**Kick-off: two-armed grape picking robot**

Our table-grape growers can't find enough pickers for vines on horizontal trellises, where people work all day with raised hands. We'll build them a self-propelled, humanoid picker with two arms. It finds a bunch, cuts it by the stem and lays it in a crate. It will also appear at field days, so it needs a friendly figure with a head and face. We plan 20 a year.

**Vineyard**
- The trellis wires hang at 1.8 m, and the robot drives beneath them.
- Stems are up to 15 mm thick. They hang 1.6 to 1.75 m high and up to 0.6 m in front of its head.
- Gates allow 1.15 m of width and 1.4 m of length with the arms folded. At work the arms may reach further.
- Ground is soft, with slopes up to 15 %. It must drive at 0.8 m/s or more, and weigh at most 320 kg without fruit.
- It works outdoors in dust and rain showers.

**Work**
- Each arm carries 5 kg at its tool flange and reaches at least 0.8 m from shoulder to last wrist joint.
- Tools bolt to ISO 9409-1-50-4-M6.
- It carries one standard fruit crate, 600 x 400 x 122 mm, with 150 N of fruit.
- It runs 4 hours on a charge at an average of 600 W. The growers' chargers are 48 V.

**People**
- Someone walks with it, and must be able to stop it from any side. Bystanders need a stop on every side too.
- Running into a person with its leading end must stop it.
- A stop takes the power from wheels, arms and cutters.
- With the main power off, a trapped person can be freed, and the robot can be pushed out of the row.

**Money**
Aim for 55,000 euros of parts and labour for each robot, and at most 15,000 euros of special tooling for the whole product. Processes and suppliers are open.

# The design

**What the row and the fruit ask for**

1. **Loads.** I take 305 kg with fruit. On a 15 % slope, with soft ground costing as much again, it needs 305 x 9.81 x 0.30 = 898 N of push. The arm's worst case is stretched level with tool and 5 kg. With estimated masses, the shoulder lift J2 holds (5 x 0.41 + 1.5 x 0.2 + 3.7 x 0.62 + 4 x 0.82 + 6.5 x 0.93) x 9.81 = 137 N m.

**Turning in a narrow row**

2. **Four driven wheels, steered by speed difference.** Each gear motor gives 50 N m rated on a 330 mm tyre, so four push 4 x 50 / 0.165 = 1,212 N. Two driven wheels with castors would give 606 N, which is too little. Four steered wheels lose on width: a 330 x 125 tyre sweeps a 353 mm circle, and on the 875 mm track that makes 1,228 mm.
3. **Skid turns set the peak torque.** With friction of 0.6, a turn needs 0.6 x 2,992 x 0.76 / (2 x 0.875) = 780 N a side, or 64 N m a wheel. That is over the rated 50 but within the 120 N m peak.
4. **Axles of C45, 25 mm, in two sealed 6205 bearings.** In a skid turn the wheel's weight and side force add up to 748 x 0.055 + 449 x 0.165 = 115 N m at the outer bearing, or 75 MPa; the hub's keyway sees about as much. The seal runs on a hardened, ground collar.
5. **A welded chassis of 40 x 40 x 2 tube.** A cross tube ties each pair of drive plates, so that the wheels' overhang bends this tube instead of only twisting the side rails. In a skid turn it sees up to 748 x 0.1075 + 449 x 0.24 = 188 N m, or about 55 MPa.

**Seeing and reaching under the wires**

6. **Torso behind, crate in front.** The head looks over the crate, and both arms reach it. The camera is tilted up 25° and sees from 4° to 46° above level. From its height of 1,534 mm that covers stems at 1.6 to 1.75 m, from 0.3 to 0.9 m ahead.
7. **The column is sized by stiffness.** It is 80 x 80 x 4 steel, 819 mm long, and stands on the chassis, clear of the cabinet floor. Both arms stretched forward bend it by 274 N m and dip the hands about 1 mm. A 60 x 60 x 3 tube would give about 3 mm.

**Strong shoulders, light wrists**

8. **Two joint sizes.** Each arm has three large and three small joints. Using the large one throughout would add about 3 kg at each wrist joint, and 3 x (0.78 + 0.78 + 0.89) x 9.81 = 72 N m at J2. The total of 209 N m is more than the motor gives.
9. **Large joint.** A 2.4 N m frameless motor with a 100:1 strain wave reducer gives 2.4 x 100 x 0.7 = 168 N m. The reducer bears 87 N m rated, 140 average and 204 peak. Its crossed roller bearing carries the link.
10. **Small joint.** With 5 kg at the blades, wrist joint J4 holds about (5 x 0.29 + 0.45) x 9.81 = 19 N m, against 24 rated.
11. **Links.** Round 6061 tubes are bonded and pinned into their end pieces. The 86 x 3 upper arm tube sees 11 MPa at its turned ends.

**Power through joints that turn up to ±175°**

12. **A coil at J1 to J5.** Torsion cable rated for 360° a metre needs 175 / 360 = 0.49 m of free lead, but the large joint's cable tube is only 129 mm long. From J1 to J5 the leads therefore lie in a heat-set coil before the output flange, on a smooth chafe ring. The tool cable runs outside, with slack loops at the shoulder, the elbow and each wrist joint, so that a tool can be changed without opening the arm.

**Cutting without dropping**

13. **Bought electric gripper, own fingers.** The jaws open 41 mm between the blades, enough for a 15 mm stem. One blade passes between two others, and rubber pads beneath keep hold of the stem. A knob on the gripper's drive opens the jaws by hand.

**Stopping, and letting go**

14. **One stop chain.** Five buttons, a worn radio stop and the bumper's safety edge all act on a relay that drops two contactors in series. The buttons of the front and the door side are wired in series with others, so the relay needs no more inputs. Brakes then hold wheels and arms. A separate buffered supply lifts one arm's brakes from a sprung switch on the console, or the wheels' from a second one, which takes 4 x 10 = 40 W of its 48. The wheels' brakes also have hand levers. These latch, so they are for level ground only, should that supply be empty.
15. **Battery.** 48 V x 80 Ah = 3,840 Wh, low in the front of the cabinet. 50 Ah would hold just the 2,400 Wh that the work takes. With a tenth each for losses and cut-off, and a fifth for ageing, it needs 2,400 / (0.9 x 0.9 x 0.8) = 3,704 Wh. The case of 250 x 460 x 200 mm then holds 167 Wh a litre, which lithium iron phosphate packs reach, at an estimated 38 kg.
16. **Rain.** Deck, eave, floor and console seams are filled. The door squeezes an 8 mm foam seal to 6 mm, louvres cover fan and inlet, and lip seals and gaskets close the joints.

**Making 20 a year on 15,000 euros of tooling**

The tooling limit rules out moulds for the body shells and dies for the housings.

- **Frames:** S235 tube, sawn, drilled and welded. Sleeves carry the through bolts, so the tubes aren't crushed. The shoulder faces are machined after welding.
- **Panels, trays, brackets:** steel or aluminium sheet, laser cut and folded, with inside radii equal to the thickness.
- **Joint housings and elbows:** A356, sand cast on cores. There are 120 housings of each size a year, enough to pay for patterns. Seats and sockets are machined.
- **Flanges, feet, collars, axles:** turned, so their fits are round and concentric.
- **Body shells, joint caps, chafe rings:** PA12, printed from powder, which needs no draft.
- **Fingers:** milled 6061. **Blades:** 420 steel, laser cut, hardened and ground.
- **Bought:** motors, reducers, brakes, encoders, bearings, wheels, grippers, battery, controllers, sensors, crate.

**Assembly**

1. Weld and coat chassis, cabinet frame and column.
2. Fit axles, gear motors and wheels.
3. Set the cabinet frame on the chassis, slide in its floor and bolt both down with the same screws, then fit battery, electrics and column.
4. Close panels and deck, seal the seams, and fit the crate's stops, the torso and the head.
5. Build each joint on the bench.
6. Bolt on shoulder plates and feet. Join J2, upper arm and J1 on the bench and couple them to the foot, then add J3, forearm and wrist joints, laying each coil before its coupling shuts.
7. Plug in the leads untwisted at mid-range, then fit gaskets and caps.
8. Fit tool flanges, tools and crate, and calibrate.

**Service:** three screws open a joint's cap to reach its board and plugs; in a small joint, two of the plugs sit behind the board. The charging socket is behind the side door.

**Check against the brief**

- **Width and length:** met without the new safety edges, 1.00 m of 1.15 over the tyres and about 1.26 m of 1.4 from scanner to console, with the arms laid forward over the crate.
- **Height:** met, 1.60 m at the head, under wires at 1.8 m. The folded arms' highest cap is at 1.47 m.
- **Mass:** met by estimate as drawn, about 288 kg when the pieces are summed. The changes under "Open points" share the 320 - 288 = 32 kg left, and must still be added up.
- **Slope:** met by calculation, 1,212 N against 898. Soft ground is to be tested. Tipping isn't shown: in a hard stop with friction of 0.6 the rear wheels lift if the centre of mass, even midway between the axles, is over 0.38 / 0.6 = 0.63 m high. Its place must be worked out, also with the arms stretched.
- **Speed:** met, 350°/s gives 1.0 m/s against 0.8.
- **5 kg an arm:** not shown, as the masses are estimated and even short holds at the flange leave no margin. The stretched arm loads J2 with 137 N m, and J1, which also carries the arm's side offsets, with about 140. That is over the reducer's rated 87 and right at its lasting 140. With the load's centre at the blades J2 would hold about 144 N m, which is over. J1 and J2 need a stronger reducer, or the arm must get lighter.
- **Reach:** met, 0.89 m against 0.8.
- **Stems:** seen over the whole height from 0.3 m ahead; the highest ones leave the camera's view when nearer than about 0.2 m, so the picking program must cut them from further back. The furthest, straight ahead of the head, is about 0.93 m from the shoulder, and the blades reach 1.08 m. Approach poses and the force to cut 15 mm are to be tested.
- **Tool flange:** met, four M6 on a 50 mm circle, with a 31.5 mm pilot and a 6 mm pin hole.
- **Crate and load:** the crate fits. It only rests on the deck, so six steel angles, 40 mm high, keep it from sliding off onto anyone. In a hard stop down a 15 % slope it pushes two of them with at most 0.6 x 163 = 98 N, which bends them with about 59 MPa. Its hold on slopes is still to be tested.
- **4 hours at 600 W:** not shown, and still to be tested. After losses, the battery's cut-off and ageing, 3,840 x 0.9 x 0.9 x 0.8 = 2,488 Wh are left against 2,400. That is under 4 % to spare on estimated factors, which must be measured, or the battery must grow.
- **Chargers:** the battery is 48 V like the growers' chargers, but whether their charging voltage and plug suit lithium iron phosphate must be asked.
- **Dust and rain:** to be tested. Gripper, scanner, touch screen and switches are specified without a protection class, which must be added.
- **Stop by the walker:** met by the worn radio stop.
- **Stop for bystanders on every side:** met. The console has two buttons for the tail, and the front and both sides have one each. With the console and the far side alone, two sides would be without.
- **Contact stop:** missed. The scanner stands 48 mm ahead of the safety edge and can touch a person first, the tyres stand 60 mm further out than the edge on each side, and the tail has no edge for reversing. The front edge must stand ahead of the scanner and grow from 0.88 to 1.00 m, and the tail needs one as wide, beyond the console. With 0.1 s for relay and brakes and friction of 0.6, a stop from 1.0 m/s down a 15 % slope takes about 1.0 x 0.1 + 1.0² / (2 x 9.81 x (0.6 - 0.15)) = 0.21 m, still to be measured, and the gate leaves both edges only 1.40 - 1.26 = 0.14 m, so they must yield that far in the row and slide in for gates, which it passes at a crawl. What carries, springs and slides them has to be worked out.
- **Power off at a stop:** met, the two contactors cut the only feed of wheel drivers, arm controllers and grippers.
- **Freeing a person, pushing the dead robot:** provided for by the brake release of arms and wheels, with the forces to be tested, but pushing is missed on soft ground. The gripper jaws may not let themselves be pushed open, so a caught hand is freed by the knob on the gripper, whose force is to be tested too. On a 15 % slope 305 x 9.81 x 0.15 = 449 N pull the released robot downhill. So the wheels' brakes are lifted only while the person pushing holds the switch on the console. Let go, they hold 4 x 1.5 x 50 / 0.165 = 1,818 N. On soft ground pushing takes about 449 N on the level and 898 N uphill, too much for one person, so a towing point or winch has to be designed.
- **Friendly figure:** to be tested with visitors.
- **Cost and tooling:** not costed; both must be priced against 55,000 and 15,000 euros before release. Two joint sizes, printed shells, sand castings and bought drives serve them.
- **Cable life:** at the ends of travel, J2, J4 and J5 are estimated to twist their leads right up to the rating. The harness needs a life test.

**Open points**

The model that follows doesn't yet have the yielding safety edges for front and tail, stronger reducers in J1 and J2 or lighter arms, and a towing point or winch. They must be worked out and built in before its release.

design.py (build123d, millimetres) builds the pieces and their assembly, and ends with product, the parts list, where each made piece names the folder of its shop programs. Its other words: bodies: what moves as one, the first standing still; joins: how the copies of a body hold; joints: a tree, each at 0 in the pose drawn; couples: gears, screws, belts and cables; rolls: how it runs on the floor; cables: drawn only; order: each copy with the way it comes from, and how far; show: about six seconds of the product at work; along: threaded on before the wire is fixed; carries: the load of its use; yearly: how many are made in a year; spec: the ratings, loads, sizes and flows of such a product; drives: what moves each axis; tools: tool points with their payload; tolerances: datums, sizes and fits that matter, by piece. Part 1 of 5:

FILE: design.py
"""Two-arm grape harvesting robot: four-wheel chassis, cabinet, torso with head, two six-axis arms with grip-and-cut tools."""

import functools
import math
from types import SimpleNamespace

from build123d import *


# The scanner end is -x, the robot's left side is -y.

# ---- Chassis
WHEEL_X = (-330, 430)
TYRE_D, TYRE_W, CARCASS_D, LUGS = 330, 125, 304, 14
RIM_D, RIM_LIP_D, RIM_W, RIM_T = 152, 166, 100, 3
FRAME, TUBE_WALL, TUBE_R = 40, 2, 4  # square steel tube of the chassis
RAIL_Y, RAIL_Z, RAIL_X = 330, 240, (-530, 540)
CROSS_Z, TOP_RAIL_Z = RAIL_Z + FRAME, RAIL_Z + 2 * FRAME
TOP_RAIL_Y, TOP_RAIL_X = 290, (-547, 553)
BUMPER_L, BUMPER_X = 900, RAIL_X[0] - FRAME / 2
SAFETY_EDGE, SAFETY_RAIL, SAFETY_RAIL_T = (880, 28, 38), (25, 12, 12), 2  # on the lower bumper: length, height and depth; its rail's height, depth and slot
SAFETY_SCREWS, SAFETY_LEAD_Y, SAFETY_BOOT_D = (-400, -240, -80, 80, 240, 400), 170, 10  # its lead passes through the bumper in a boot
MID_CROSS_X, MID_CROSS_L, REAR_CROSS_X, REAR_CROSS_L = 60, 800, 490, 700
DRIVE_PLATE_T, DRIVE_PLATE_W, DRIVE_PLATE_UP, DRIVE_PLATE_R = 12, 150, 88, 58
AXLE_TIE_L, AXLE_TIE_LAND, VENT_D = 2 * (RAIL_Y - FRAME / 2 - DRIVE_PLATE_T), 8, 5  # a tube from plate to plate bears the wheels' overhang
GEARBOX_PCD, GEARBOX_PLAY, DRIVE_PLATE_HOLE, CARRIER_SPIGOT = 86, 0.08, 7, 70
BRAKE_END_Z, LEVER_L, LEVER_SWING = -DRIVE_PLATE_T - 245, 80, 60  # the hand release on each wheel's brake
CARRIER_L, CARRIER_D, CARRIER_FLANGE_D, CARRIER_FLANGE_T = 91, 68, 104, 10
AXLE_D, AXLE_BEARING_D, AXLE_BEARING_W, INNER_BEARING_Z, OUTER_BEARING_Z = 25, 52, 15, 2, 65  # 6205-2RS bearings
HUB_SEAL = (35, 55, 8)  # DIN 3760 AS; it runs on the axle's collar
AXLE_SHOULDER_D, AXLE_CONE_L, AXLE_STUB_D, AXLE_Z, AXLE_THREAD = 32, 4, 20, (-49, 122), 19
CIRCLIP_T, CIRCLIP_GROOVE_D, CIRCLIP_GROOVE_W = 1.2, 23.9, 1.3  # DIN 471
STUB_KEY, HUB_KEY = (6, 6, 32, 3.5, -30), (8, 7, 25, 4, 107.5)  # DIN 6885: width, height, length, depth in the axle, middle
HUB_Z, HUB_FACE_Z, HUB_D, HUB_T, HUB_BOSS_D, HUB_PILOT_D, WHEEL_PCD = CARRIER_L + 2, 119, 124, 12, 46, 50, 100
HUB_END_Z, WHEEL_MID_Z, HUB_WASHER = HUB_FACE_Z + 4, 127.5, (34, 11, 8)  # the end washer spans the hub's bore, and clamps the hub to the axle's collar

# ---- Cabinet
FRONT_X, REAR_X, TAIL_X, HALF_W = -550, 500, 555, 425
SKIRT_Z, SILL_Z, DECK_Z, STEP_Z = 302, 340, 920, (548, 645)
PANEL_T, DECK_T, FLOOR_T, CORNER_LAP = 1.5, 2, 3, 20
SPAR = 30  # square steel tube of the cabinet's frame
SPAR_Y, LOW_Z, HIGH_Z = HALF_W - PANEL_T - SPAR / 2, SILL_Z + SPAR / 2, DECK_Z - DECK_T - SPAR / 2
FRONT_SPAR_X, REAR_SPAR_X, TAIL_SPAR_X = FRONT_X + PANEL_T + SPAR / 2, REAR_X - PANEL_T - SPAR / 2, TAIL_X - PANEL_T - SPAR / 2
CROSS_L, POST_L = 2 * SPAR_Y - SPAR, HIGH_Z - LOW_Z - SPAR
FLOOR_SPAR_X, DECK_SPAR_X, FLOOR_Z = (-230, 130), 215, SILL_Z + SPAR + FLOOR_T
DECK_BEARER_X, SEAM_BEARER_Y = -195, (105, CROSS_L / 2)  # under the crate, and under the deck's seam
SLEEVE, WELD_CHAMFER = {8: (16, 3), 10: (18, 3)}, 1.2  # welded into a tube where a bolt of this size passes, and dressed flush
SIDE_SCREWS, DECK_SCREWS, END_SCREWS, POST_SCREWS = (-480, -160, 160, 480), (-350, -117, 117, 350), (-380, -130, 130, 380), (690, 770, 860)
FRONT_NOTCH_Y, FRONT_NOTCH_Z, FOOT_X, TOW_SLOT = (165, 355), 332, -480, (36, 28, 354)
DOOR_X, DOOR_Z, DOOR_T, DOOR_FITTINGS_X, LOCK_Z = (-538, 126), (598, 860), 3, (-398, -14), 834
DOOR_GAP, DOOR_SEAL_T, DOOR_SEAL_W, DOOR_LAP, DOOR_SILL_Z = 6, 8, 9, 12, 626  # the door lies over its opening on a foam seal
DOOR_PROUD, DOOR_POST_X = DOOR_GAP + DOOR_T, DOOR_X[1] + 4  # a post backs the opening's rear edge
HINGE_L, HINGE_T, HINGE_KNUCKLE, HINGE_HOLES, HINGE_SPACER = 40, 1.1, 4.6, (11.3, 12), (6, 3.2)
EAVE_BEAD, DECK_BEAD, FLOOR_BEAD = 2, 4, 1  # joints that are filled with sealant
FRONT_PLUG, FRONT_PLUG_D = (-150, 870), 12
LOCK_D, LOCK_FLAT, LOCK_RAMP = 16, 13.5, 2.5
FAN_AT, FAN_S, FAN_T, FAN_PITCH, GUARD_T, VENT_AT = (330, 720), 120, 25, 105, 2, (-330, 680)  # in the far side
LOUVRE_S, LOUVRE_T, LOUVRE_FOOT, LOUVRE_OPENING = 125, 14, 3, 94  # over fan and inlet
SCANNER_X, SCANNER_Z, SCANNER_D, SCANNER_H, SCANNER_BAND = -605, 705, 103, 72, (14, 56)
SCANNER_THREAD, SCANNER_PIN, SCANNER_PINS = (6.35, 1.27, 7.1), 4, (-44.45, 44.45)  # its base: 1/4-20 UNC, and two pin holes 3.5 inch apart
SHELF_T, SHELF_W, SHELF_DROP, SHELF_SCREWS, SCANNER_SPAR_Z, SCANNER_CABLE_Z = 3, 104, 50, (-34, 34), 673, 712
CONSOLE_TOP, CONSOLE_SLOPE, CONSOLE_L, CONSOLE_W, CONSOLE_LIP = (505, 830), 30, 190, 776, (60, 108)
SCREEN, SCREEN_HOLES, STOP_Y, ISOLATOR_Y, RELEASE_Y, SWITCH_HOLE = (236, 140), (250, 120), 240, 170, -170, 22.3
SIDE_STOP = (-440, 830)  # a stop button in the far side, between the front and the crate
FRONT_STOP, DOOR_STOP = (-300, 850), (320, 830)  # stop buttons in the front panel, and in the door's side to the rear of the door
WHEEL_RELEASE_Y = -310  # the console's switch that lifts the wheels' brakes
ANTENNA_AT, ANTENNA, ANTENNA_STUD = (440, 230), (46, 14), (12, 12)  # the radio stop's, behind the torso
CRATE, CRATE_X, CRATE_POST = (400, 600, 122), -8, 40
CRATE_STOP, CRATE_STOP_T, CRATE_STOP_GAP = (50, 40, 66), 2, 2  # angles round the crate: width, height and length of the foot
CRATE_STOP_SCREWS, CRATE_STOP_Y = (48, 15), 255
TALL_TUB, LOW_TUB = (120, 110, 205), (140, 130, 165)

# ---- Inside the cabinet
BATTERY, BATTERY_X, STRAP_X, STRAP_W, STRAP_T, STRAP_FOOT = (250, 460, 200), -375, 70, 30, 2, 18
BATTERY_PAD_T, STRAP_H, TRAY_T, TRAY_LIP = 6, BATTERY[2] + 4, 2, 22
WHEEL_DRIVER, WHEEL_DRIVER_AT = (75, 120, 35), [(-130, y) for y in (-255, -85, 85, 255)]
ARM_CONTROLLER, ARM_CONTROLLER_AT = (220, 150, 50), [(300, -200), (300, 200)]
COMPUTER, COMPUTER_AT, EAR = (90, 110, 45), (475, 0), 8
DIN_X, DIN_L, DIN_SCREWS = 45, 760, (-370, 370)
MOTOR_GROMMETS, EDGE_GROMMET = [(x, y) for x in (-190, 480) for y in (-345, 345)], (-190, SAFETY_LEAD_Y)
DECK_GROMMETS, CAMERA_GROMMET, GROMMET_D, PAIR = [(340, -215), (340, 215)], (322, 72), 25, (-5, 5)
# The cables that each grommet grips: how far from its middle, and how thick
GRIPPED = {"Floor": [(0, 8)], "Edge": [(0, 5)], "Deck": [(-3.5, 12), (6.5, 6)], "Camera": [(0, 4)], "Panel": [(x, 5) for x in PAIR], "Isolator": [(x, 8) for x in PAIR]}
CONSOLE_GROMMETS = [(y, 666) for y in (WHEEL_RELEASE_Y, -STOP_Y, RELEASE_Y, 0, ISOLATOR_Y, STOP_Y)]

# ---- Torso and head
TORSO_X, SHOULDER_Z, SHOULDER_Y = 300, 1245, 190
COLUMN, COLUMN_WALL, COLUMN_R, COLUMN_FOOT, COLUMN_FOOT_T = 80, 4, 8, 200, 12
FOOT_BOLT_X, FOOT_BOLT_Y, COLUMN_FOOT_Z = 80, (-80, -30, 30, 80), FLOOR_Z + 1  # it stands on sleeves, clear of the floor
SHOULDER_PLATE_D, SHOULDER_PLATE_T, SHOULDER_SINK, BEAM_END_D, BEAM_END_T, BEAM_END_PCD, BEAM_PIN_PCD = 180, 15, 6, 124, 11, 60, 100
BEAM_L = 2 * (SHOULDER_Y - SHOULDER_PLATE_T - BEAM_END_T)
NECK_POST, NECK_POST_X, NECK_POST_TOP, HOOD_SCREWS_Z, BRACKET_SCREWS_Z = 30, 315, 1520, (1412, 1455), (1444, 1464)
SHELL_T, WAIST_Z, COLLAR_Z = 3, 975, 1350
# height, half depth, half width, half width of the chest strip, half depth of the flank
TORSO_ROWS = [(WAIST_Z, 98, 155, 62, 36), (1050, 97, 151, 58, 35), (1125, 99, 154, 60, 37), (1200, 100, 160, 63, 42),
              (1262, 98, 160, 68, 42), (1305, 87, 156, 72, 38), (1333, 70, 128, 60, 30), (COLLAR_Z, 54, 72, 38, 22)]
TORSO_SCREWS, RIB_Z, RIB_T, WAIST_SCREWS = [(y, z) for y in (-58, 58) for z in (1020, 1170)], (1000, 1190), 5, (62, 50)
# height, front, back, half width
HEAD_ROWS = [(COLLAR_Z, 250, 354, 54), (1366, 240, 362, 55), (1380, 208, 376, 60), (1400, 196, 394, 70), (1430, 190, 415, 81), (1465, 187, 430, 88),
             (1500, 186, 436, 90), (1535, 190, 433, 88), (1565, 203, 418, 78), (1588, 230, 390, 58), (1600, 265, 355, 33), (1604, 295, 325, 11)]
# nose, its bridge, lips, mouth, chin, brow, eye sockets, eyes, cheeks: y, z, spread in y, spread in z, rise
FEATURES = [(0, 1440, 13, 12, 20), (0, 1464, 9, 20, 10), (0, 1417, 20, 5, 6), (0, 1404, 17, 5, 6), (0, 1410, 24, 3, -3), (0, 1386, 22, 10, 5),
            (32, 1494, 24, 7, 4), (33, 1476, 18, 11, -9), (34, 1476, 11, 5, 4), (48, 1445, 18, 16, 4)]
HOOD_LINE = [(225, COLLAR_Z - 5), (238, 1364), (268, 1376), (322, 1610)]
HAIR_LINE = [(150, 1516), (215, 1512), (250, 1485), (262, 1445), (273, 1398)]
CAMERA, CAMERA_X, CAMERA_Z, CAMERA_HOLES, CAMERA_BRACKET_T = (25, 90, 25), 230, 1534, 45, 2
CAMERA_TILT = 25  # it looks up at the bunches: its field reaches from 4 to 46 degrees above level
CAMERA_GAP, CAMERA_SHROUD_X, CAMERA_SEAL_X, CAMERA_SEAL_T, CAMERA_SEAL_SQUEEZE = 4.5, -3, -11, 6, 1.9  # foam between camera and cap
PANE_X, PANE_T, PANE_PLAY, PANE_LEDGE = -16, 2, 0.5, 5  # a clear pane before the lenses, bonded to a ledge from inside
SILL_FALL, SILL_L, WINDOW_FLARE = 8, 30, 3  # the sill before the pane falls outward, so that no water stands on it
BOW_X, BOW_Z, BOW_W, BOW_H, BOW_T, BOW_STEM = 205, 1338, 168, 60, 18, 15

# ---- Arms
FOOT_TO_J2, UPPER_ARM, FOREARM, FOREARM_OFFSET, J6_TO_FLANGE = 122, 408, 376, 121.5, 94
POSE = (13, 19, 136, 150, 13, -5)
TRAVEL = (175, 175, 160, 175, 175, 175)  # within it, the controller keeps each arm off the torso, the deck and the other arm
RATIO, CAP_SLANT, CAP_T, GASKET_T, GASKET_GAP, SEAM_GAP, FLANGE_T, BOARD_T = 100, 8, 2.5, 3, 2.1, 1, 3, 1.6
EDGE, PLAY, SPIGOT_PLAY, GLUE_GAP, BEARING_TIGHT = 0.5, 0.04, 0.02, 0.06, 0.01  # lead-in chamfer; on a diameter: play of a pilot and of a coupling, glue line, grip of a bearing seat
JOURNAL_TIGHT, CABLE_TUBE_TIGHT, ARM_TUBE_GAP = 0.01, 0.04, 0.1  # on a diameter: grip of a journal and of the cable tube, glue line of an arm tube
BEARING_SLIDE, BEARING_FLOAT = 0.02, 0.3  # the motor shaft's bearing floats in the housing: play on the diameter, and room behind its outer ring
BAND_STRETCH, CAP_BOSS = 1.8, 20
SEAL_W, SEAL_SINK, SKIRT_L, PILOT_L = 5, 8, 7, 2.5  # the lip seal under a joint's seam, and the output flange's skirt on which it runs
RING_T, RING_HUB, RING_WALL, RING_SCREW_Z, RING_SCREW_L, READER_GAP, READER_T, CAP_GRIP = 5, 3.5, 4, 3, 4, 0.6, 4.5, 5.5
LEAD_HOLE, LEAD_ANGLE, NOTCH_W, SIGNAL_D = 16, 130, 8, 1.5  # the motor's Micro-Fit plug passes the lead hole before the brake goes in
THIRDS, RELIEF_WALL = (60, 180, 300), 5
# Before the output flange of J1 to J5 the bus lies in a coil, which winds and unwinds as the joint turns
COIL_PLAY, COIL_HEADING, COIL_STEP = 0.3, 30, 30  # its room at each end; the way in which it ends, from the socket's +x; degrees from point to point
CHAFE_PROUD, CHAFE_PLAY, CHAFE_GAP, CHAFE_MOUTH_R = 0.5, 0.4, 0.6, 2  # the ring on which it slides stands over the flange's screw heads


def joint_size(**sizes):
    """The sizes of a joint with its stations along z: the output looks to +z, the branch to +x, and their axes cross at the origin."""
    s = SimpleNamespace(**sizes)
    s.seat = s.output - FLANGE_T - s.gear_out
    s.gear_end, s.input_end = s.seat - s.gear_depth, s.seat - s.gear_input
    s.stack_end = s.input_end - 2 - s.stack
    s.wall_front = s.stack_end - s.winding - 1
    s.wall_back = s.wall_front - s.bearing[2] - 1.5
    s.brake_end = s.wall_back - s.brake_l
    s.shaft_end = s.brake_end - 0.5 - RING_HUB
    s.reader_front = s.brake_end - 0.5 - RING_T - READER_GAP
    s.reader_end = s.reader_front - READER_T
    s.reader_screws = s.wall_back + 5 - s.brake_screw
    s.tube_end = s.reader_end - READER_GAP - RING_T
    s.seal_seat = s.output - SEAM_GAP - SEAL_SINK
    s.notch_r = s.brake_d / 2 + 6
    s.board = s.wall_back - s.posts[0]
    s.post_end = s.board - BOARD_T - s.posts[1]
    s.rebate_d = s.branch_d - 2
    s.coil_room = s.floor - FLANGE_T + s.screw + CHAFE_PROUD, s.branch - s.way_x
    return s


# coil: the plus core's arcs (radius, angle) from coil_start; lanes: how far outside of it plus, minus and signal lead lie; tails: their corners from the board to a coil in the branch.
LARGE = joint_size(name="Large", d=120, output=68.5, branch=72, branch_d=116, blend=4, rim=-56, cap_end=-81, cap_r=12, land=11, band_t=3,
                   spigot_d=100, spigot_l=12, spigot_bore=84, floor=5, screw=4, radial=8, radial_l=16, flange_l=16, output_l=10, seal=(100, 112),
                   gear_d=110, gear_t=9, gear_pcd=102, gear_body=90, gear_depth=27.5, gear_out=21, gear_input=33.5, gear_bore=29,
                   out_d=76, out_pcd=57, in_d=42, in_pcd=35.5, in_l=20,
                   stator_d=85, stack=23, winding=5.5, stator_rim=2.2, gap_d=63, rotor_bore=51, bearing=(30, 37, 4), shaft_bore=24, flats=28,
                   brake_d=70, brake_l=16, brake_pcd=62, brake_screw=30, ring_turn=0, tube=(22, 2), tube_bearing=(20, 27, 4),
                   room_d=110, post_pcd=96, posts=(35, 10), board_d=106, way_d=80, way_z=-8, way_x=48, window_d=18, window_x=46, can_way=(51, -10),
                   lead=4, lead_r=39.5, lead_hole_r=36.5, core=4.2, plug=SimpleNamespace(pitch=7.2, axis=4.2, length=18.5),  # 6 mm2 on XT60 plugs
                   coil=[(16, 150), (31, 180), (26.5, 660)], coil_start=(10, -1), lanes={1: 0, -1: 4.6, 0: -3.6},
                   tails={1: [(42, -22, -36), (50.4, 3, -30)], -1: [(34, -22, -35), (50.4, 8, -35)], 0: [(47, -16, -30)]},
                   notch_angle=42, bus_notch=(27, 12, 33), motor_notch=(-14, -38),
                   sockets={"shaft bus": (0, 41), "branch bus": (38, -13), "wrist bus": (20.5, 0), "motor": (6.5, -42), "brake": (21, 14), "encoder": (13, 18),
                            "shaft CAN": (16.5, -11.5), "branch CAN": (21, 26)})
SMALL = joint_size(name="Small", d=90, output=47.5, branch=55, branch_d=82, blend=3, rim=-45, cap_end=-82, cap_r=9, land=9, band_t=6,
                   spigot_d=70, spigot_l=9, spigot_bore=58, floor=4.5, screw=3, radial=6, radial_l=12, flange_l=12, output_l=10, seal=(70, 82),
                   gear_d=80, gear_t=7, gear_pcd=74, gear_body=64, gear_depth=28.5, gear_out=20, gear_input=35.5, gear_bore=19,
                   out_d=54, out_pcd=40, in_d=32, in_pcd=25.5, in_l=16,
                   stator_d=60, stack=10, winding=4.5, stator_rim=1.8, gap_d=43, rotor_bore=33, bearing=(20, 27, 4), shaft_bore=16.8, flats=18.8,
                   brake_d=52, brake_l=13, brake_pcd=45, brake_screw=25, ring_turn=180, tube=(16, 2), tube_bearing=(15, 21, 4),
                   room_d=82, post_pcd=66, posts=(30, 8), board_d=76, way_d=48, way_z=-9, way_x=34, window_d=14, window_x=33.5, can_way=(34, -4.3),
                   lead=2.5, lead_r=28.5, lead_hole_r=25.5, core=2.2, plug=SimpleNamespace(pitch=5, axis=2.6, length=15, height=10),  # 1.5 mm2 on XT30 plugs
                   coil=[(8.5, 120), (16.5, 210), (14, 450), (16, 1200)], coil_start=(5, -0.5), lanes={1: 0, -1: 2.7, 0: -2.7},
                   tails={1: [(33.5, 2.5, -46), (32.5, 1.5, -37), (35.4, 0, -28)], -1: [(33.5, -2.5, -48), (36.5, 2.5, -36), (35.4, 3, -29)], 0: [(34, -4.3, -40), (35.4, -3, -27)]},
                   notch_angle=30,
                   sockets={"shaft bus": (0, 26.5), "branch bus": (33.5, 0), "motor": (-4.5, -31.5), "brake": (21, 4), "encoder": (12.5, 2.5),
                            "shaft CAN": (21, -5.5), "branch CAN": (14, 16)})
BUS_SIZES = (LARGE, LARGE, SMALL, SMALL, SMALL)  # whose cores and coil cross J1 to J5; the bus ends on J6's board
ARM_FOOT_D, ARM_FOOT_T, ARM_FOOT_H, ARM_FOOT_PCD, ARM_FOOT_SINK = 170, 30, FOOT_TO_J2 - LARGE.output, 132, 9
PLUG_THREAD, PLUG_FLATS, PLUG_SEAT_X, FOOT_DOWEL = 20, 24, 82, 6  # the plug's seat is flat over the flange's whole height
UPPER_TUBE, COLLAR_L, COLLAR_FLOOR = (86, 3), 28, 4
TUBE_TURNED, LINK_PIN, LINK_PIN_BACK = 1, 4, 6  # the tubes' ends are turned, and a pin in each keeps J2, J3 and J4 parallel
UPPER_TUBE_L = UPPER_ARM - 2 * (LARGE.branch + COLLAR_FLOOR)
FORE_TUBE, ELBOW_FACE, ELBOW_R, ELBOW_MOUTH, ELBOW_MOUTH_D, ELBOW_SEAT = (75, 2.5), LARGE.output - FOREARM_OFFSET, 47, 82, 83, 57
ELBOW_WALL, ELBOW_CORE = 5, (90, 69)  # wall, and the cored bores of socket and mouth
FORE_TUBE_L = FOREARM - SMALL.branch - COLLAR_FLOOR - ELBOW_SEAT
TOOL_FLANGE_L = J6_TO_FLANGE - SMALL.output
ISO_D, ISO_PCD, ISO_PILOT, ISO_PIN = 63, 50, 31.5, 6  # ISO 9409-1-50-4-M6

# ---- Tools: z runs out from the flange, the jaws open along x, y is up
TOOL_PLATE_D, TOOL_PLATE_T, TOOL_PLATE_SINK, GRIPPER_HOLES, GRIPPER_PILOT, GRIPPER_PIN = 80, 12, 6.5, (30, 62), 20, 4
GRIPPER, GRIPPER_HEAD_W, JAW, JAW_Z, JAW_STROKE = (68, 48, 100), 92, (20, 20, 32), 104, 22
GRIP = (200, 300)  # newtons at each jaw, rated and peak
FINGER_T, FINGER_FACE, FINGER_BACK, FINGER_TIP, FINGER_ROOT, FINGER_BEND = 8, 12, 25, (27, 234), 113, 208
FINGER_PIN, FINGER_PINS, FINGER_SCREW = 4, (117, 132), 124.5  # two pins take the cutting force
BLADE_T, BLADE_Z, BLADE_L, BLADE_LAP, BLADE_BEVEL, BLADE_SCREWS, BLADE_SCREW_X = 1.2, 180, 36, 1.5, 15, (-18, 18), 18.5
RAMP = 40  # the ends of blades and pads slant, and carry the fingers' lead-in on to the cutting edge
RAMP_L = (FINGER_FACE + BLADE_LAP) / math.tan(math.radians(RAMP))
THIN_SHIM, THICK_SHIM, PAD_T, PAD_PROUD, PAD_HOLE, PAD_PITCH = 1.5, 2, 6, 0.4, 6, 9
TOOL_CABLE_D, TIE_W, TIE_T, UPPER_TIE, FORE_TIE = 6, 4.8, 1.3, (210, 20), (230, 0)  # a tie's place along its link, and the cable's angle round it
WRIST_TIE = (SMALL.branch - 6, 0)  # on the bands of J5 and J6
ELBOW_RING_W, ELBOW_RING_T, ELBOW_RING_BORE = 4, 3, 73

# ---- Screws
PITCH = {3: 0.5, 4: 0.7, 5: 0.8, 6: 1, 8: 1.25, 10: 1.5, 12: 1, 20: 1.5}
CLEAR = {3: 3.4, 4: 4.5, 5: 5.5, 6: 6.6, 8: 9, 10: 11}
CAP_HEAD = {3: (5.5, 2.5), 4: (7, 3), 5: (8.5, 4), 6: (10, 5), 6.35: (9.5, 4.8), 8: (13, 6), 10: (16, 8)}  # head, key
SINK = 2.24  # ISO 10642 head over its thread
CLINCH = {3: (4.2, 6.3, 1.5), 4: (5.4, 7.9, 2)}  # self-clinching nut: hole, body, height
RIVET_HOLE, RIVET_HEAD, RIVET_L, RIVET_THREAD = 6, 9, 9.5, 5  # countersunk blind rivet nut M4, as set
UP, DOWN = (Align.CENTER, Align.CENTER, Align.MIN), (Align.CENTER, Align.CENTER, Align.MAX)
FLIP = Rot(180, 0, 0)


# ==== Features that many pieces share

def core(d):
    """The tap drill of a thread."""
    return round(d - PITCH[d] + 0.001, 1)


def run_out(d):
    """How much deeper than its thread a blind hole is drilled."""
    return 3 * PITCH[d]


def bore(d, depth):
    Cylinder(d / 2, depth, align=DOWN, mode=Mode.SUBTRACT)


def blind_thread(d, depth):
    bore(d, depth)
    bore(core(d), depth + run_out(d))


def polar(r, angle, z=0):
    return (r * math.cos(math.radians(angle)), r * math.sin(math.radians(angle)), z)


def ring_of(pcd, count, z=0, start=0):
    return [Pos(polar(pcd / 2, start + 360 * k / count, z)) for k in range(count)]


def thirds(pcd, z):
    """Three places that look to the back of a joint, clear of its cable window."""
    return [Pos(polar(pcd / 2, a, z)) * FLIP for a in THIRDS]


def radials(s, d, z):
    """Where the radial screws of a joint's coupling enter a round of diameter d."""
    return [Rot(0, 0, (k + 0.5) * 360 / s.radial) * Pos(d / 2, 0, z) * Rot(0, 90, 0) for k in range(s.radial)]


def broken(points, edge=EDGE):
    """A half section (r, z), counter-clockwise, with its square outer corners chamfered."""
    out = []
    for a, b, c in zip(points[-1:] + points[:-1], points, points[1:] + points[:1]):
        u, v = Vector(b) - Vector(a), Vector(c) - Vector(b)
        if b[0] > 0 and u.normalized().cross(v.normalized()).Z > 0.99:
            size = min(edge, 0.4 * u.length, 0.4 * v.length)
            out += [tuple(Vector(b) - u.normalized() * size)[:2], tuple(Vector(b) + v.normalized() * size)[:2]]
        else:
            out.append(b)
    return out


def half_section(points):
    with BuildSketch(Plane.XZ) as sketch:
        Polygon(*points, align=None)
    return sketch.sketch


def annulus(outer, inner, low, high):
    return half_section([(inner / 2, low), (outer / 2, low), (outer / 2, high), (inner / 2, high)])


def bend_allowance(angle, t, r):
    return math.radians(abs(angle)) * (r + 0.38 * t)


def setback(angle, t, r):
    """From the outside corner of a bend to where its radius starts."""
    return (r + t) * math.tan(math.radians(abs(angle) / 2))


def folded(blank, t, bends):
    """The blank, t thick on z = 0, bent along each (from, to, angle, radius), outermost first. What lies left of a line swings, up if the angle is positive."""
    sheet = Solid.extrude(blank.face(), (0, 0, t))
    for a, b, angle, r in bends:
        a, b, zone = Vector(a), Vector(b), bend_allowance(angle, t, r)
        line, length = Plane((a + b) / 2, x_dir=b - a).location, (b - a).length
        strip = Solid.make_box(length + 0.2, zone, t + 2, Plane((-length / 2 - 0.1, -zone / 2, -1)))
        beyond = Vertex((line * Pos(0, zone / 2 + 0.5, t / 2)).position)
        flange, rest = sorted(sheet.cut(strip.moved(line)).solids(), key=lambda side: side.distance_to(beyond))
        axis = Axis((0, -zone / 2, t + r if angle > 0 else -r), (1 if angle > 0 else -1, 0, 0))
        root = Face(Wire.make_polygon([(x, -zone / 2, z) for x, z in ((-length / 2, 0), (length / 2, 0), (length / 2, t), (-length / 2, t))]))
        flange = flange.moved(Pos(0, -zone, 0) * line.inverse()).rotate(axis, abs(angle))
        sheet = rest.fuse(Solid.revolve(root, abs(angle), axis).moved(line), flange.moved(line)).solid()
    return sheet


# ==== Standard parts

def make_cap_screw(d, length):
    head, key = CAP_HEAD[d]
    with BuildPart() as screw:
        revolve(half_section([(0, -length), (0.4 * d, -length), (d / 2, 0.1 * d - length), (d / 2, 0), (head / 2, 0), (head / 2, 0.9 * d), (0.45 * head, d), (0, d)]), Axis.Z)
        with BuildSketch(Plane.XY.offset(d)):
            RegularPolygon(key / 2, 6, major_radius=False)
        extrude(amount=-0.55 * d, mode=Mode.SUBTRACT)
    return screw.part


def make_sunk_screw(d, length):
    with BuildPart() as screw:
        revolve(half_section([(0, -length), (0.4 * d, -length), (d / 2, 0.1 * d - length), (d / 2, (1 - SINK) * d / 2), (SINK * d / 2, 0), (0, 0)]), Axis.Z)
        with BuildSketch():
            RegularPolygon((d + 1) / 4, 6, major_radius=False)
        extrude(amount=-0.44 * d, mode=Mode.SUBTRACT)
    return screw.part


def make_button_screw(d, length):
    with BuildPart() as screw:
        revolve(half_section([(0, -length), (0.4 * d, -length), (d / 2, 0.1 * d - length), (d / 2, 0), (0.95 * d, 0), (0.95 * d, 0.08 * d),
                              (0.86 * d, 0.22 * d), (0.65 * d, 0.42 * d), (0.39 * d, 0.55 * d), (0, 0.55 * d)]), Axis.Z)
        with BuildSketch(Plane.XY.offset(0.55 * d)):
            RegularPolygon((d + 1) / 4, 6, major_radius=False)
        extrude(amount=-0.33 * d, mode=Mode.SUBTRACT)
    return screw.part


def make_set_screw(d, length):
    with BuildPart() as screw:
        revolve(half_section([(0, -length), (0.38 * d, -length), (d / 2, 0.12 * d - length), (d / 2, 0), (0, 0)]), Axis.Z)
        with BuildSketch():
            RegularPolygon(d / 4, 6, major_radius=False)
        extrude(amount=-0.52 * d, mode=Mode.SUBTRACT)
    return screw.part


def make_tapping_screw(d, length):
    with BuildPart() as screw:
        revolve(half_section([(0, -length), (0.1 * d, -length), (d / 2, 0.8 * d - length), (d / 2, 0), (0.95 * d, 0), (0.95 * d, 0.48 * d), (0.64 * d, 0.7 * d), (0, 0.7 * d)]), Axis.Z)
        with Locations((0, 0, 0.7 * d)):
            Box(d, 0.2 * d, 0.8 * d, mode=Mode.SUBTRACT)
            Box(0.2 * d, d, 0.8 * d, mode=Mode.SUBTRACT)
    return screw.part


def make_hexagon_bolt(d, length, flats=16, head=6.4):
    with BuildPart() as bolt:
        with BuildSketch():
            RegularPolygon(flats / 2, 6, major_radius=False)
        extrude(amount=head)
        Cylinder(d / 2, length, align=DOWN)
    return bolt.part


def make_nut(d, flats, height):
    with BuildPart() as nut:
        with BuildSketch():
            RegularPolygon(flats / 2, 6, major_radius=False)
            Circle(d / 2, mode=Mode.SUBTRACT)
        extrude(amount=height)
    return nut.part


def make_lock_nut(d, flats, hexagon, height):
    with BuildPart() as nut:
        add(make_nut(d, flats, hexagon))
        revolve(half_section([(d / 2, hexagon), (0.47 * flats, hexagon), (0.4 * flats, height), (d / 2, height)]), Axis.Z)
    return nut.part


def make_clinch_nut(d):
    hole, body, height = CLINCH[d]
    with BuildPart() as nut:
        revolve(half_section([(d / 2, -0.9), (hole / 2, -0.9), (hole / 2, 0), (body / 2, 0), (body / 2, height), (d / 2, height)]), Axis.Z)
    return nut.part


def make_rivet_nut():
    """The collar that it folds behind the wall is left out"""
    r, head, neck = RIVET_HOLE / 2, RIVET_HEAD / 2, RIVET_THREAD - RIVET_L
    with BuildPart() as nut:
        revolve(half_section([(2, -RIVET_L), (r, -RIVET_L), (r, r - head), (head, 0), (2.35, 0), (2.35, neck), (2, neck)]), Axis.Z)
    return nut.part


def make_ring(outer, inner, height):
    """A washer or a bearing's ring."""
    with BuildPart() as ring:
        revolve(annulus(outer, inner, 0, height), Axis.Z)
    return ring.part


def make_bearing_ring(sizes, inner):
    small, large, width = sizes
    race = small + 0.32 * (large - small)
    with BuildPart() as ring:
        low, high = (small, race) if inner else (race + 0.3, large)
        revolve(half_section(broken([(low / 2, 0), (high / 2, 0), (high / 2, width), (low / 2, width)], 0.3)), Axis.Z)
    return ring.part


def make_dowel(d, length):
    with BuildPart() as pin:
        Cylinder(d / 2, length, align=UP)
        chamfer(pin.edges().filter_by(GeomType.CIRCLE), 0.6)
    return pin.part


def make_diamond_pin():
    """Its head bears only across the line of the two pins, so that their distance is free."""
    shank = SCANNER_PIN + 0.02  # p6, pressed into the bracket
    with BuildPart() as pin:
        with BuildSketch(Plane.XY.offset(SHELF_T)):
            Circle(SCANNER_PIN / 2 - 0.01)
            Polygon((1.6, 0), (0, 2.8), (-1.6, 0), (0, -2.8), align=None, mode=Mode.INTERSECT)
        extrude(amount=5)
        Cylinder(shank / 2, SHELF_T, align=UP)
        add(make_dowel(shank, SHELF_T + 5), mode=Mode.INTERSECT)
    return pin.part


def make_standoff(length, flats=5.5, stud=6):
    with BuildPart() as post:
        Cylinder(0.59 * flats, length, align=UP)
        chamfer(post.edges().filter_by(GeomType.CIRCLE), 0.08 * flats)
        with BuildSketch():
            RegularPolygon(flats / 2, 6, major_radius=False, rotation=30)
        extrude(amount=length, mode=Mode.INTERSECT)
        with Locations((0, 0, length)):
            bore(3, stud)
        Cylinder(1.5 - 0.65 * PITCH[3], 1.5 * PITCH[3], align=DOWN)
        with Locations((0, 0, -1.5 * PITCH[3])):
            Cylinder(1.5, stud - 1.5 * PITCH[3], align=DOWN)
        chamfer(post.edges().group_by(Axis.Z)[0], 0.6 * PITCH[3])
    return post.part


def make_key(width, height, length):
    with BuildPart() as key:
        with BuildSketch():
            SlotOverall(length, width)
        extrude(amount=height)
    return key.part


def make_circlip():
    with BuildPart() as clip:
        with BuildSketch():
            Circle(14.4)
            with Locations((0, -14)):
                RectangleRounded(12.2, 4.6, 2)
            Circle(CIRCLIP_GROOVE_D / 2, mode=Mode.SUBTRACT)
            with Locations((0, -14)):
                Rectangle(4.2, 8, mode=Mode.SUBTRACT)
        extrude(amount=CIRCLIP_T)
    return clip.part


def make_grommet(t, cables):
    with BuildPart() as grommet:
        r = GROMMET_D / 2
        revolve(half_section([(0, -t - 2), (r + 0.5, -t - 2), (r + 1.5, -t), (r, -t), (r, 0), (r + 3, 0), (r + 3, 2), (0, 2)]), Axis.Z)
        for x, d in cables:
            with Locations((x, 0, 2)):
                bore(d, t + 4)
    return grommet.part


def make_cable_tie(d):
    """Drawn shut round a tube and, at +x, the tool cable."""
    r, small = d / 2, TOOL_CABLE_D / 2
    angle = math.degrees(math.acos((r - small) / (r + small)))
    with BuildSketch() as bundle:
        Circle(r)
        with Locations((r + small, 0)):
            Circle(small)
        touch = [polar(r, angle)[:2], (r + small + polar(small, angle)[0], polar(small, angle)[1])]
        Polygon(*[(x, -y) for x, y in touch], *touch[::-1], align=None)
    with BuildPart() as tie:
        with BuildSketch():
            offset(bundle.sketch, TIE_T)
            add(bundle.sketch, mode=Mode.SUBTRACT)
        extrude(amount=TIE_W / 2, both=True)
        with Locations((-r - 3, 0, 0)):  # its head
            Box(5.6, 8, 7.9)
    return tie.part

# ==== Joints

def socket_cut(s):
    """What a coupling's female half loses, below z = 0: the bore, the rebate for the band and the countersunk holes."""
    with BuildPart() as cut:
        r, deep = s.spigot_d / 2, s.spigot_l + 0.5
        revolve(half_section([(0, -deep), (r, -deep), (r, -EDGE), (r + EDGE, 0), (0, 0)]), Axis.Z)
        revolve(annulus(s.rebate_d + 60, s.rebate_d, -s.land, 0), Axis.Z)
        with Locations(*radials(s, s.rebate_d, -s.land / 2)):
            Cylinder(CLEAR[s.screw] / 2, 10, align=DOWN)
        with Locations(*[place * Pos(0, 0, 1) for place in radials(s, s.rebate_d, -s.land / 2)]):
            Cone(1, SINK * s.screw / 2 + 1, SINK * s.screw / 2, align=DOWN)
    return cut.part


def spigot_threads(s):
    with Locations(*[place * Pos(0, 0, 1) for place in radials(s, s.spigot_d, s.land / 2)]):
        bore(s.screw, (s.spigot_d - s.spigot_bore) / 2 + 2)


def branch_place(s):
    return Pos(s.branch, 0, 0) * Rot(0, 90, 0)


def rim_plane(s, behind=0):
    """The slanted face at the back of a housing, looking out."""
    return Plane(Pos(0, 0, s.rim) * Rot(0, CAP_SLANT, 0) * FLIP).offset(behind)


def housing_skin(s, stock=0):
    """Barrel and branch, blended."""
    with BuildPart() as skin:
        with Locations((0, 0, s.output - SEAM_GAP + stock)):
            Cylinder(s.d / 2, s.output - s.rim + 20 + stock, align=DOWN, rotation=(0, 0, 180))
        with Locations(Rot(0, 90, 0)):
            Cylinder(s.branch_d / 2, s.branch + stock, align=UP)
        fillet([e for e in skin.edges() if e.geom_type not in (GeomType.CIRCLE, GeomType.LINE)], s.blend)
    return skin.part


def housing_bores(s):
    """The steps of a housing from the front to the back: diameter, and the z at which it ends."""
    return [(s.seal[1], s.seal_seat), (s.gear_d + 1, s.seat), (s.gear_body, s.gear_end - 1), (s.stator_d + GLUE_GAP, s.stack_end), (s.stator_d - 2 * s.stator_rim + 2, s.wall_front),
            (s.bearing[1] + BEARING_SLIDE, s.wall_front - s.bearing[2] - BEARING_FLOAT), (s.bearing[1] - 3, s.wall_back)]


def housing_lead_ins(s):
    return [(s.seal[1], s.output - SEAM_GAP), (s.gear_body, s.seat), (s.stator_d + GLUE_GAP, s.gear_end - 1), (s.bearing[1] + BEARING_SLIDE, s.wall_front)]


def wall_holes(s):
    """The window for the bus and the hole for the motor's leads: diameter, x and y."""
    return [(s.window_d, s.window_x, 0), (LEAD_HOLE, *polar(s.lead_hole_r, LEAD_ANGLE)[:2])]


def housing_relief(s):
    """A cored groove round the small reducer: it evens the casting's wall, and lightens the wrist."""
    r, low, high = s.d / 2 - RELIEF_WALL, s.gear_end + 2, s.seat - 10
    with BuildPart() as relief:
        with BuildSketch(Plane.XZ) as section:
            Polygon((0, low - 1), (r, low + 0.5), (r, high - 0.5), (0, high + 1), align=None)
            fillet(section.vertices().group_by(Axis.X)[-1], 3)
        revolve(axis=Axis.Z)
    return relief.part


def make_housing(s):
    with BuildPart() as housing:
        add(housing_skin(s))
        split(bisect_by=rim_plane(s), keep=Keep.BOTTOM)
        for d, end in housing_bores(s):
            with Locations((0, 0, s.output)):
                bore(d, s.output - end)
        for d, z in housing_lead_ins(s):
            with Locations((0, 0, z)):
                Cone(d / 2, d / 2 + EDGE, EDGE, align=DOWN, mode=Mode.SUBTRACT)
        if s is SMALL:
            add(housing_relief(s), mode=Mode.SUBTRACT)
        with Locations((0, 0, s.wall_back)):  # room for brake, encoders and board
            bore(s.room_d, 60)
        with Locations(branch_place(s)):
            add(socket_cut(s), mode=Mode.SUBTRACT)
        with Locations(Pos(0, 0, s.way_z) * branch_place(s)):  # cable way, and room for the next joint's coil
            bore(s.way_d, s.branch - s.way_x)
            with Locations((0, 0, -s.spigot_l - 0.5)):
                Cone(s.way_d / 2, s.way_d / 2 + EDGE, EDGE, align=DOWN, mode=Mode.SUBTRACT)
        for d, x, y in wall_holes(s):
            with Locations((x, y, s.wall_front + 3)):
                bore(d, s.wall_front + 3 - s.wall_back)
        with Locations(*ring_of(s.gear_pcd, 12, s.seat)):
            blind_thread(s.screw, 2 * s.screw)
        with Locations(*thirds(s.post_pcd, s.wall_back)):
            blind_thread(3, 7)
        with Locations(*thirds(s.brake_pcd, s.wall_back)):
            bore(3, s.wall_front - s.wall_back)
    return housing.part


def make_cap(s):
    with BuildPart() as cap:
        with Locations((0, 0, s.cap_end)):
            Cylinder(s.d / 2, 60, align=UP)
        fillet(cap.faces().sort_by(Axis.Z)[0].edges(), s.cap_r)
        with BuildPart(mode=Mode.SUBTRACT) as room:
            with Locations((0, 0, s.cap_end + CAP_T)):
                Cylinder(s.d / 2 - CAP_T, 60, align=UP)
            fillet(room.faces().sort_by(Axis.Z)[0].edges(), s.cap_r - CAP_T)
        with Locations(*thirds(s.post_pcd, s.post_end)):  # pillars that seat on the standoffs
            Cylinder(4.6, s.post_end - s.cap_end - 1.5, align=UP)
            Cylinder(CLEAR[3] / 2, 20, align=UP, mode=Mode.SUBTRACT)
        with Locations(*thirds(s.post_pcd, s.post_end - CAP_GRIP)):
            Cylinder(3.2, 10, align=UP, mode=Mode.SUBTRACT)
        with Locations((0, 0, s.cap_end)):  # dished middle
            Cone(s.post_pcd / 2 - 8, s.post_pcd / 2 - 10, 0.8, align=UP, mode=Mode.SUBTRACT)
            if s is LARGE:
                Cone(CAP_BOSS / 2, CAP_BOSS / 2 + 1, 1, align=UP)
        split(bisect_by=rim_plane(s, GASKET_GAP), keep=Keep.TOP)
    return cap.part


def gasket_blank(s):
    stretch = 1 / math.cos(math.radians(CAP_SLANT))
    with BuildSketch() as blank:
        Ellipse(s.d / 2 * stretch, s.d / 2)
        Ellipse(s.room_d / 2 * stretch, s.room_d / 2, mode=Mode.SUBTRACT)
    return blank.sketch


def band_bore(s):
    return s.rebate_d - BAND_STRETCH


def band_d(s):
    return band_bore(s) + 2 * s.band_t


def make_band(s):
    """Drawn as it is before it is stretched over the coupling."""
    with BuildPart() as band:
        revolve(annulus(band_d(s), band_bore(s), -s.land, 0), Axis.Z)
    return band.part


def make_elbow_ring():
    """Covers the glue line at the elbow's mouth; drawn as it is before it is stretched over the tube."""
    with BuildPart() as ring:
        revolve(annulus(ELBOW_RING_BORE + 2 * ELBOW_RING_T, ELBOW_RING_BORE, 0, ELBOW_RING_W), Axis.Z)
    return ring.part


def output_flange_section(s):
    """The pilot fits over the reducer's output; the seal runs on the skirt."""
    spigot, pilot, tube, disc = (s.spigot_d - SPIGOT_PLAY) / 2, (s.out_d + PLAY) / 2, s.tube_bearing[0] / 2, s.seal[1] / 2 - 0.5
    skirt, room, back = s.seal[0] / 2, s.gear_body / 2 + 1, -FLANGE_T
    return broken([(tube, back), (pilot, back), (pilot, back - PILOT_L), (room, back - PILOT_L), (room, back - SKIRT_L), (skirt - 0.5, back - SKIRT_L), (skirt, back - SKIRT_L + 1),
                   (skirt, back), (disc, back), (disc, 0), (spigot, 0), (spigot, s.spigot_l), (s.spigot_bore / 2, s.spigot_l), (s.spigot_bore / 2, back + s.floor), (tube, back + s.floor)])


def make_output_flange(s):
    with BuildPart() as flange:
        revolve(half_section(output_flange_section(s)), Axis.Z)
        with Locations(*ring_of(s.out_pcd, 12, s.floor - FLANGE_T)):
            bore(CLEAR[s.screw], s.floor)
        spigot_threads(s)
    return flange.part


def make_chafe_ring(s):
    """Fills the output flange between its screw heads, so that the bus's coil slides on a level face; it clears the tips of the coupling's screws."""
    t, hole = s.screw + CHAFE_PROUD, CAP_HEAD[s.screw][0] + 2 * CHAFE_PLAY
    with BuildPart() as ring:
        revolve(annulus(s.rebate_d - 2 * (s.radial_l + CHAFE_GAP), s.tube_bearing[0] + 2 * CHAFE_GAP, 0, t), Axis.Z)
        fillet(ring.faces().sort_by(Axis.Z)[-1].inner_wires()[0].edges(), CHAFE_MOUTH_R)
        with Locations(*ring_of(s.out_pcd, 12, t)):
            bore(hole, t)
        chamfer(ring.edges().filter_by(GeomType.CIRCLE).filter_by(lambda edge: math.isclose(edge.radius, hole / 2)), EDGE)
    return ring.part


def make_lip_seal(s):
    """Its air side is at z = 0."""
    lip, seat = s.seal[0] / 2, s.seal[1] / 2
    with BuildPart() as seal:
        revolve(half_section([(lip + 1.1, 0), (seat - 0.4, 0), (seat, 0.5), (seat, SEAL_W - 0.5), (seat - 0.2, SEAL_W), (seat - 1.6, SEAL_W), (seat - 1.6, 1.4), (lip + 1.8, 1.4),
                              (lip + 2, SEAL_W - 0.3), (lip + 1.1, SEAL_W - 0.3), (lip, 3.6), (lip + 1, 1.4)]), Axis.Z)
    return seal.part


def cable_tube_section(s):
    """One end is pressed into the output flange up to its shoulder; the other runs in the reader's bearing and carries the output's ring."""
    outside, inside, end = s.tube[0] / 2, s.tube[0] / 2 - s.tube[1], s.tube_bearing[0]
    ring, journal, seat = (end - PLAY / 2) / 2, (end + JOURNAL_TIGHT) / 2, (end + CABLE_TUBE_TIGHT) / 2
    back, front, edge = s.reader_end + s.tube_bearing[2] + 1, s.output - FLANGE_T, 0.3
    low, high = s.tube_end, front + s.floor
    return [(inside + edge, low), (ring - edge, low), (ring, low + edge), (ring, s.reader_end - READER_GAP), (journal, s.reader_end), (journal, back), (outside, back), (outside, front),
            (seat, front), (seat, high - edge), (seat - edge, high), (inside + edge, high), (inside, high - edge), (inside, low + edge)]


def make_cable_tube(s):
    with BuildPart() as tube:
        revolve(half_section(cable_tube_section(s)), Axis.Z)
    return tube.part


def make_round_tube(size, length):
    with BuildPart() as tube:
        revolve(annulus(size[0], size[0] - 2 * size[1], 0, length), Axis.Z)
    return tube.part


def shaft_flange_end(s):
    return s.input_end - s.in_l + 4.5


def motor_shaft_section(s):
    """The reducer locates the shaft, so it has no shoulder at the bearing."""
    inside, rotor, journal, hubs = s.shaft_bore / 2, (s.rotor_bore - PLAY) / 2, (s.bearing[0] + JOURNAL_TIGHT) / 2, (s.bearing[0] - PLAY) / 2
    return broken([(inside, s.shaft_end), (hubs, s.shaft_end), (hubs, s.wall_back), (journal, s.wall_back + 1.5), (journal, shaft_flange_end(s)), (rotor, shaft_flange_end(s)),
                   (rotor, s.input_end), (rotor + 2, s.input_end), (rotor + 2, s.input_end + 3), ((s.in_d + PLAY) / 2, s.input_end + 3), ((s.in_d + PLAY) / 2, s.input_end), (inside, s.input_end)], 0.3)


def shaft_neck(s):
    """Room for the heads of the shaft's screws: diameter, from and to."""
    return s.bearing[0] - 1, s.wall_front + 1, shaft_flange_end(s)


def make_motor_shaft(s):
    with BuildPart() as shaft:
        revolve(half_section(motor_shaft_section(s)), Axis.Z)
        revolve(annulus(s.bearing[0] + 1, *shaft_neck(s)), Axis.Z, mode=Mode.SUBTRACT)
        with Locations(*ring_of(s.in_pcd, 6, s.input_end)):
            bore(CLEAR[3], s.in_l - 4.5)
        with Locations(*[(side * (s.flats / 2 + 2), 0, s.wall_back) for side in (-1, 1)]):  # flats for the brake's hub and the ring's set screw
            Box(4, s.bearing[0], s.wall_back - s.shaft_end, align=DOWN, mode=Mode.SUBTRACT)
    return shaft.part


def make_reducer_housing(s):
    with BuildPart() as case:
        r, top = s.gear_body / 2, s.gear_out - PILOT_L - 0.5
        revolve(half_section(broken([(s.gear_bore / 2 + 3.5, -s.gear_depth), (r, -s.gear_depth), (r, 0), (s.gear_d / 2, 0), (s.gear_d / 2, s.gear_t), (r, s.gear_t), (r, top),
                                     (s.out_d / 2 + 0.3, top), (s.out_d / 2 + 0.3, 2), (s.gear_bore / 2 + 3.5, 2)], 0.3)), Axis.Z)
        with Locations(*ring_of(s.gear_pcd, 12, s.gear_t)):
            bore(s.screw + 0.5, s.gear_t)
    return case.part


def make_reducer_output(s):
    with BuildPart() as disc:
        revolve(half_section(broken([(s.gear_bore / 2 + 3.5, 2.3), (s.out_d / 2, 2.3), (s.out_d / 2, s.gear_out), (s.gear_bore / 2 + 3.5, s.gear_out)], 0.3)), Axis.Z)
        with Locations(*ring_of(s.out_pcd, 12, s.gear_out)):
            bore(s.screw, 7)
    return disc.part


def make_reducer_input(s):
    with BuildPart() as shaft:
        r, low = s.gear_bore / 2, -s.gear_input
        revolve(half_section([(r, low), (s.in_d / 2 - EDGE, low), (s.in_d / 2, low + EDGE), (s.in_d / 2, -s.gear_depth - 0.4), (r + 3.2, -s.gear_depth - 0.4),
                              (r + 3.2, s.gear_out - 4), (r, s.gear_out - 4)]), Axis.Z)
        with Locations(*[place * FLIP for place in ring_of(s.in_pcd, 6, low)]):
            bore(3, 5.2)
    return shaft.part

def make_stator(s):
    with BuildPart() as stator:
        outer, inner, low, high = s.stator_d / 2 - s.stator_rim, s.gap_d / 2 + 1.3, -s.winding, s.stack + s.winding
        revolve(half_section([(s.gap_d / 2, 0), (inner, 0), (inner, low + 1.5), (inner + 1.5, low), (outer - 1.5, low), (outer, low + 1.5), (outer, 0), (s.stator_d / 2, 0),
                              (s.stator_d / 2, s.stack), (outer, s.stack), (outer, high - 1.5), (outer - 1.5, high), (inner + 1.5, high), (inner, high - 1.5),
                              (inner, s.stack), (s.gap_d / 2, s.stack)]), Axis.Z)
    return stator.part


def make_rotor(s):
    with BuildPart() as rotor:
        revolve(half_section(broken([(s.rotor_bore / 2, -2), (s.gap_d / 2 - 0.6, -2), (s.gap_d / 2 - 0.6, s.stack + 2), (s.rotor_bore / 2, s.stack + 2)])), Axis.Z)
    return rotor.part


def make_brake_body(s):
    """Friction plate, armature and coil of a spring-applied brake; z = 0 lies on the housing's wall."""
    with BuildPart() as brake:
        hub, disc, r = s.bearing[0] / 2 + 3.3, s.brake_pcd / 2 - 3, s.brake_d / 2
        revolve(half_section([(hub, -s.brake_l), (r, -s.brake_l), (r, 0), (hub, 0), (hub, -2), (disc, -2), (disc, -5.3), (hub, -5.3)]), Axis.Z)
        with Locations(*thirds(s.brake_pcd, -s.brake_l)):
            bore(CLEAR[3], s.brake_l)
    return brake.part


def make_brake_disc(s):
    with BuildPart() as disc:
        hub, r = s.bearing[0] / 2 + 3, s.brake_pcd / 2 - 3.5
        revolve(half_section([(0, -s.brake_l), (hub, -s.brake_l), (hub, -5.15), (r, -5.15), (r, -2.15), (hub, -2.15), (hub, -0.5), (0, -0.5)]), Axis.Z)
        with BuildSketch():
            Circle(s.bearing[0] / 2 + 0.02)
            Rectangle(s.flats + 0.08, s.brake_d, mode=Mode.INTERSECT)
        extrude(amount=-s.brake_l, mode=Mode.SUBTRACT)
    return disc.part


def ring_screw(r):
    return Pos(r, 0, RING_SCREW_Z) * Rot(0, 90, 0)


def make_encoder_ring(s, on_motor):
    """A magnet ring on a hub with a set screw; its face z = 0 is read. It stops on the motor shaft's end, or on the cable tube's bearing."""
    seat, track, disc, lip = (s.bearing if on_motor else s.tube_bearing)[0] / 2, s.brake_pcd / 2 - 5, RING_T - RING_HUB, s.shaft_bore / 2 + 0.3
    stop = [(seat, disc), (lip, disc), (lip, 0)] if on_motor else [(seat, -READER_GAP), (seat + 0.9, -READER_GAP), (seat + 0.9, 0)]
    with BuildPart() as ring:
        revolve(half_section([(track, 0), (track, disc), (seat + RING_WALL, disc), (seat + RING_WALL, RING_T), (seat, RING_T), *stop]), Axis.Z)
        with Locations(ring_screw(seat + RING_WALL)):
            bore(3, RING_WALL + 1)
    return ring.part


def make_encoder_reader(s):
    """A sensor disc on three legs, which reads a magnet ring on each of its sides and holds the cable tube's bearing; z = 0 lies on the brake."""
    front, back, seat = s.reader_front - s.brake_end, s.reader_end - s.brake_end, (s.tube_bearing[1] - BEARING_TIGHT) / 2
    shoulder = back + s.tube_bearing[2]
    with BuildPart() as reader:
        revolve(half_section([(seat, back + 0.3), (seat + 0.3, back), (s.brake_d / 2, back), (s.brake_d / 2, front), (seat - 1, front), (seat - 1, shoulder), (seat, shoulder)]), Axis.Z)
        with Locations(*thirds(s.brake_pcd, 0)):
            Cylinder(3.4, -back, align=UP)
            Cylinder(CLEAR[3] / 2, -back, align=UP, mode=Mode.SUBTRACT)
        with Locations(*thirds(s.brake_pcd, back)):
            bore(5.9, s.reader_screws - s.reader_end)
    return reader.part


def board_hole(s):
    return s.tube[0] - 2 * s.tube[1] + 1


def make_drive_board(s):
    """The large one fills its housing, so all its sockets are on the cap's side, and the leads come up to them through two notches."""
    with BuildPart() as board:
        with BuildSketch():
            Circle(s.board_d / 2)
            Circle(board_hole(s) / 2, mode=Mode.SUBTRACT)
            if s is LARGE:
                with Locations(s.bus_notch[:2]):  # for the thin leads, and the bus with its plug
                    RectangleRounded(s.board_d, span(s.bus_notch[1:]), NOTCH_W / 2, align=Align.MIN, mode=Mode.SUBTRACT)
                with Locations(s.motor_notch):
                    RectangleRounded(s.board_d, s.board_d, NOTCH_W / 2, align=Align.MAX, mode=Mode.SUBTRACT)
                holes(3, [Vector(s.sockets["motor"]) - Vector(1.72, 0)])  # for the motor socket's peg
            else:
                with PolarLocations(s.notch_r + 10, 1, s.notch_angle):  # for the thin leads
                    SlotCenterToCenter(20, NOTCH_W, mode=Mode.SUBTRACT)
            with Locations(*[polar(s.post_pcd / 2, a) for a in THIRDS]):
                Circle(1.6, mode=Mode.SUBTRACT)
        extrude(amount=BOARD_T)
    return board.part


# ==== Links

def arm_foot_section():
    s, top = LARGE, ARM_FOOT_H
    return broken([(s.spigot_bore / 2, 0), (ARM_FOOT_D / 2, 0), (ARM_FOOT_D / 2, ARM_FOOT_T - 3), (ARM_FOOT_D / 2 - 3, ARM_FOOT_T), (s.branch_d / 2, ARM_FOOT_T),
                   (s.branch_d / 2, top - s.land), (s.rebate_d / 2, top - s.land), (s.rebate_d / 2, top), (s.spigot_d / 2, top),
                   (s.spigot_d / 2, top - s.spigot_l - 0.5), (s.spigot_bore / 2, top - s.spigot_l - 0.5)])


PLUG_PLACE = Pos(PLUG_SEAT_X, 0, ARM_FOOT_T / 2) * Rot(0, 90, 0)


def make_arm_foot():
    with BuildPart() as foot:
        revolve(half_section(arm_foot_section()), Axis.Z)
        with Locations((0, 0, ARM_FOOT_H)):
            add(socket_cut(LARGE), mode=Mode.SUBTRACT)
        with Locations(*ring_of(ARM_FOOT_PCD, 4, ARM_FOOT_T, 45)):  # four M8 on 132
            bore(CLEAR[8], ARM_FOOT_T)
            bore(14, ARM_FOOT_SINK)
        with Locations(*ring_of(ARM_FOOT_PCD, 2, ARM_FOOT_T, 90)):
            bore(FOOT_DOWEL + 0.03, ARM_FOOT_T)
        with Locations(PLUG_PLACE):
            Box(2 * ARM_FOOT_T, 2 * ARM_FOOT_T, 5, align=UP, mode=Mode.SUBTRACT)
            bore(PLUG_THREAD, 12)
            bore(core(PLUG_THREAD), PLUG_SEAT_X - 30)
    return foot.part


def make_arm_plug():
    """The arm's round connector with its cable plug mated; the O-ring under its hexagon is left out"""
    with BuildPart() as plug:
        revolve(half_section([(6.5, -10), (PLUG_THREAD / 2, -10), (PLUG_THREAD / 2, 0), (10.5, 0), (10.5, 9), (14, 9), (14, 27), (11, 30), (11, 46), (8, 56), (6.5, 56)]), Axis.Z)
        add(make_nut(PLUG_THREAD, PLUG_FLATS, 5))
    return plug.part


def tube_seat(tube):
    return tube[0] - TUBE_TURNED + ARM_TUBE_GAP


def link_pin(r, z):
    return Pos(r, 0, z) * Rot(0, 90, 0)


# tube, length, and how deep each end sits in its socket
ARM_TUBES = {"Upper arm tube": (UPPER_TUBE, UPPER_TUBE_L, [COLLAR_L - COLLAR_FLOOR] * 2), "Forearm tube": (FORE_TUBE, FORE_TUBE_L, [ELBOW_MOUTH - ELBOW_SEAT, COLLAR_L - COLLAR_FLOOR])}


def arm_tube_section(tube, length, seats):
    outside, end, inside = tube[0] / 2, (tube[0] - TUBE_TURNED) / 2, tube[0] / 2 - tube[1]
    return broken([(inside, 0), (end, 0), (end, seats[0]), (outside, seats[0] + 1), (outside, length - seats[1] - 1), (end, length - seats[1]), (end, length), (inside, length)])


def arm_tube_pins(tube, length, seats):
    return [link_pin((tube[0] - TUBE_TURNED) / 2, z) for z in (seats[0] - LINK_PIN_BACK, length - seats[1] + LINK_PIN_BACK)]


def make_arm_tube(*sizes):
    with BuildPart() as tube:
        revolve(half_section(arm_tube_section(*sizes)), Axis.Z)
        with Locations(*arm_tube_pins(*sizes)):
            bore(LINK_PIN + 0.03, 5)
    return tube.part
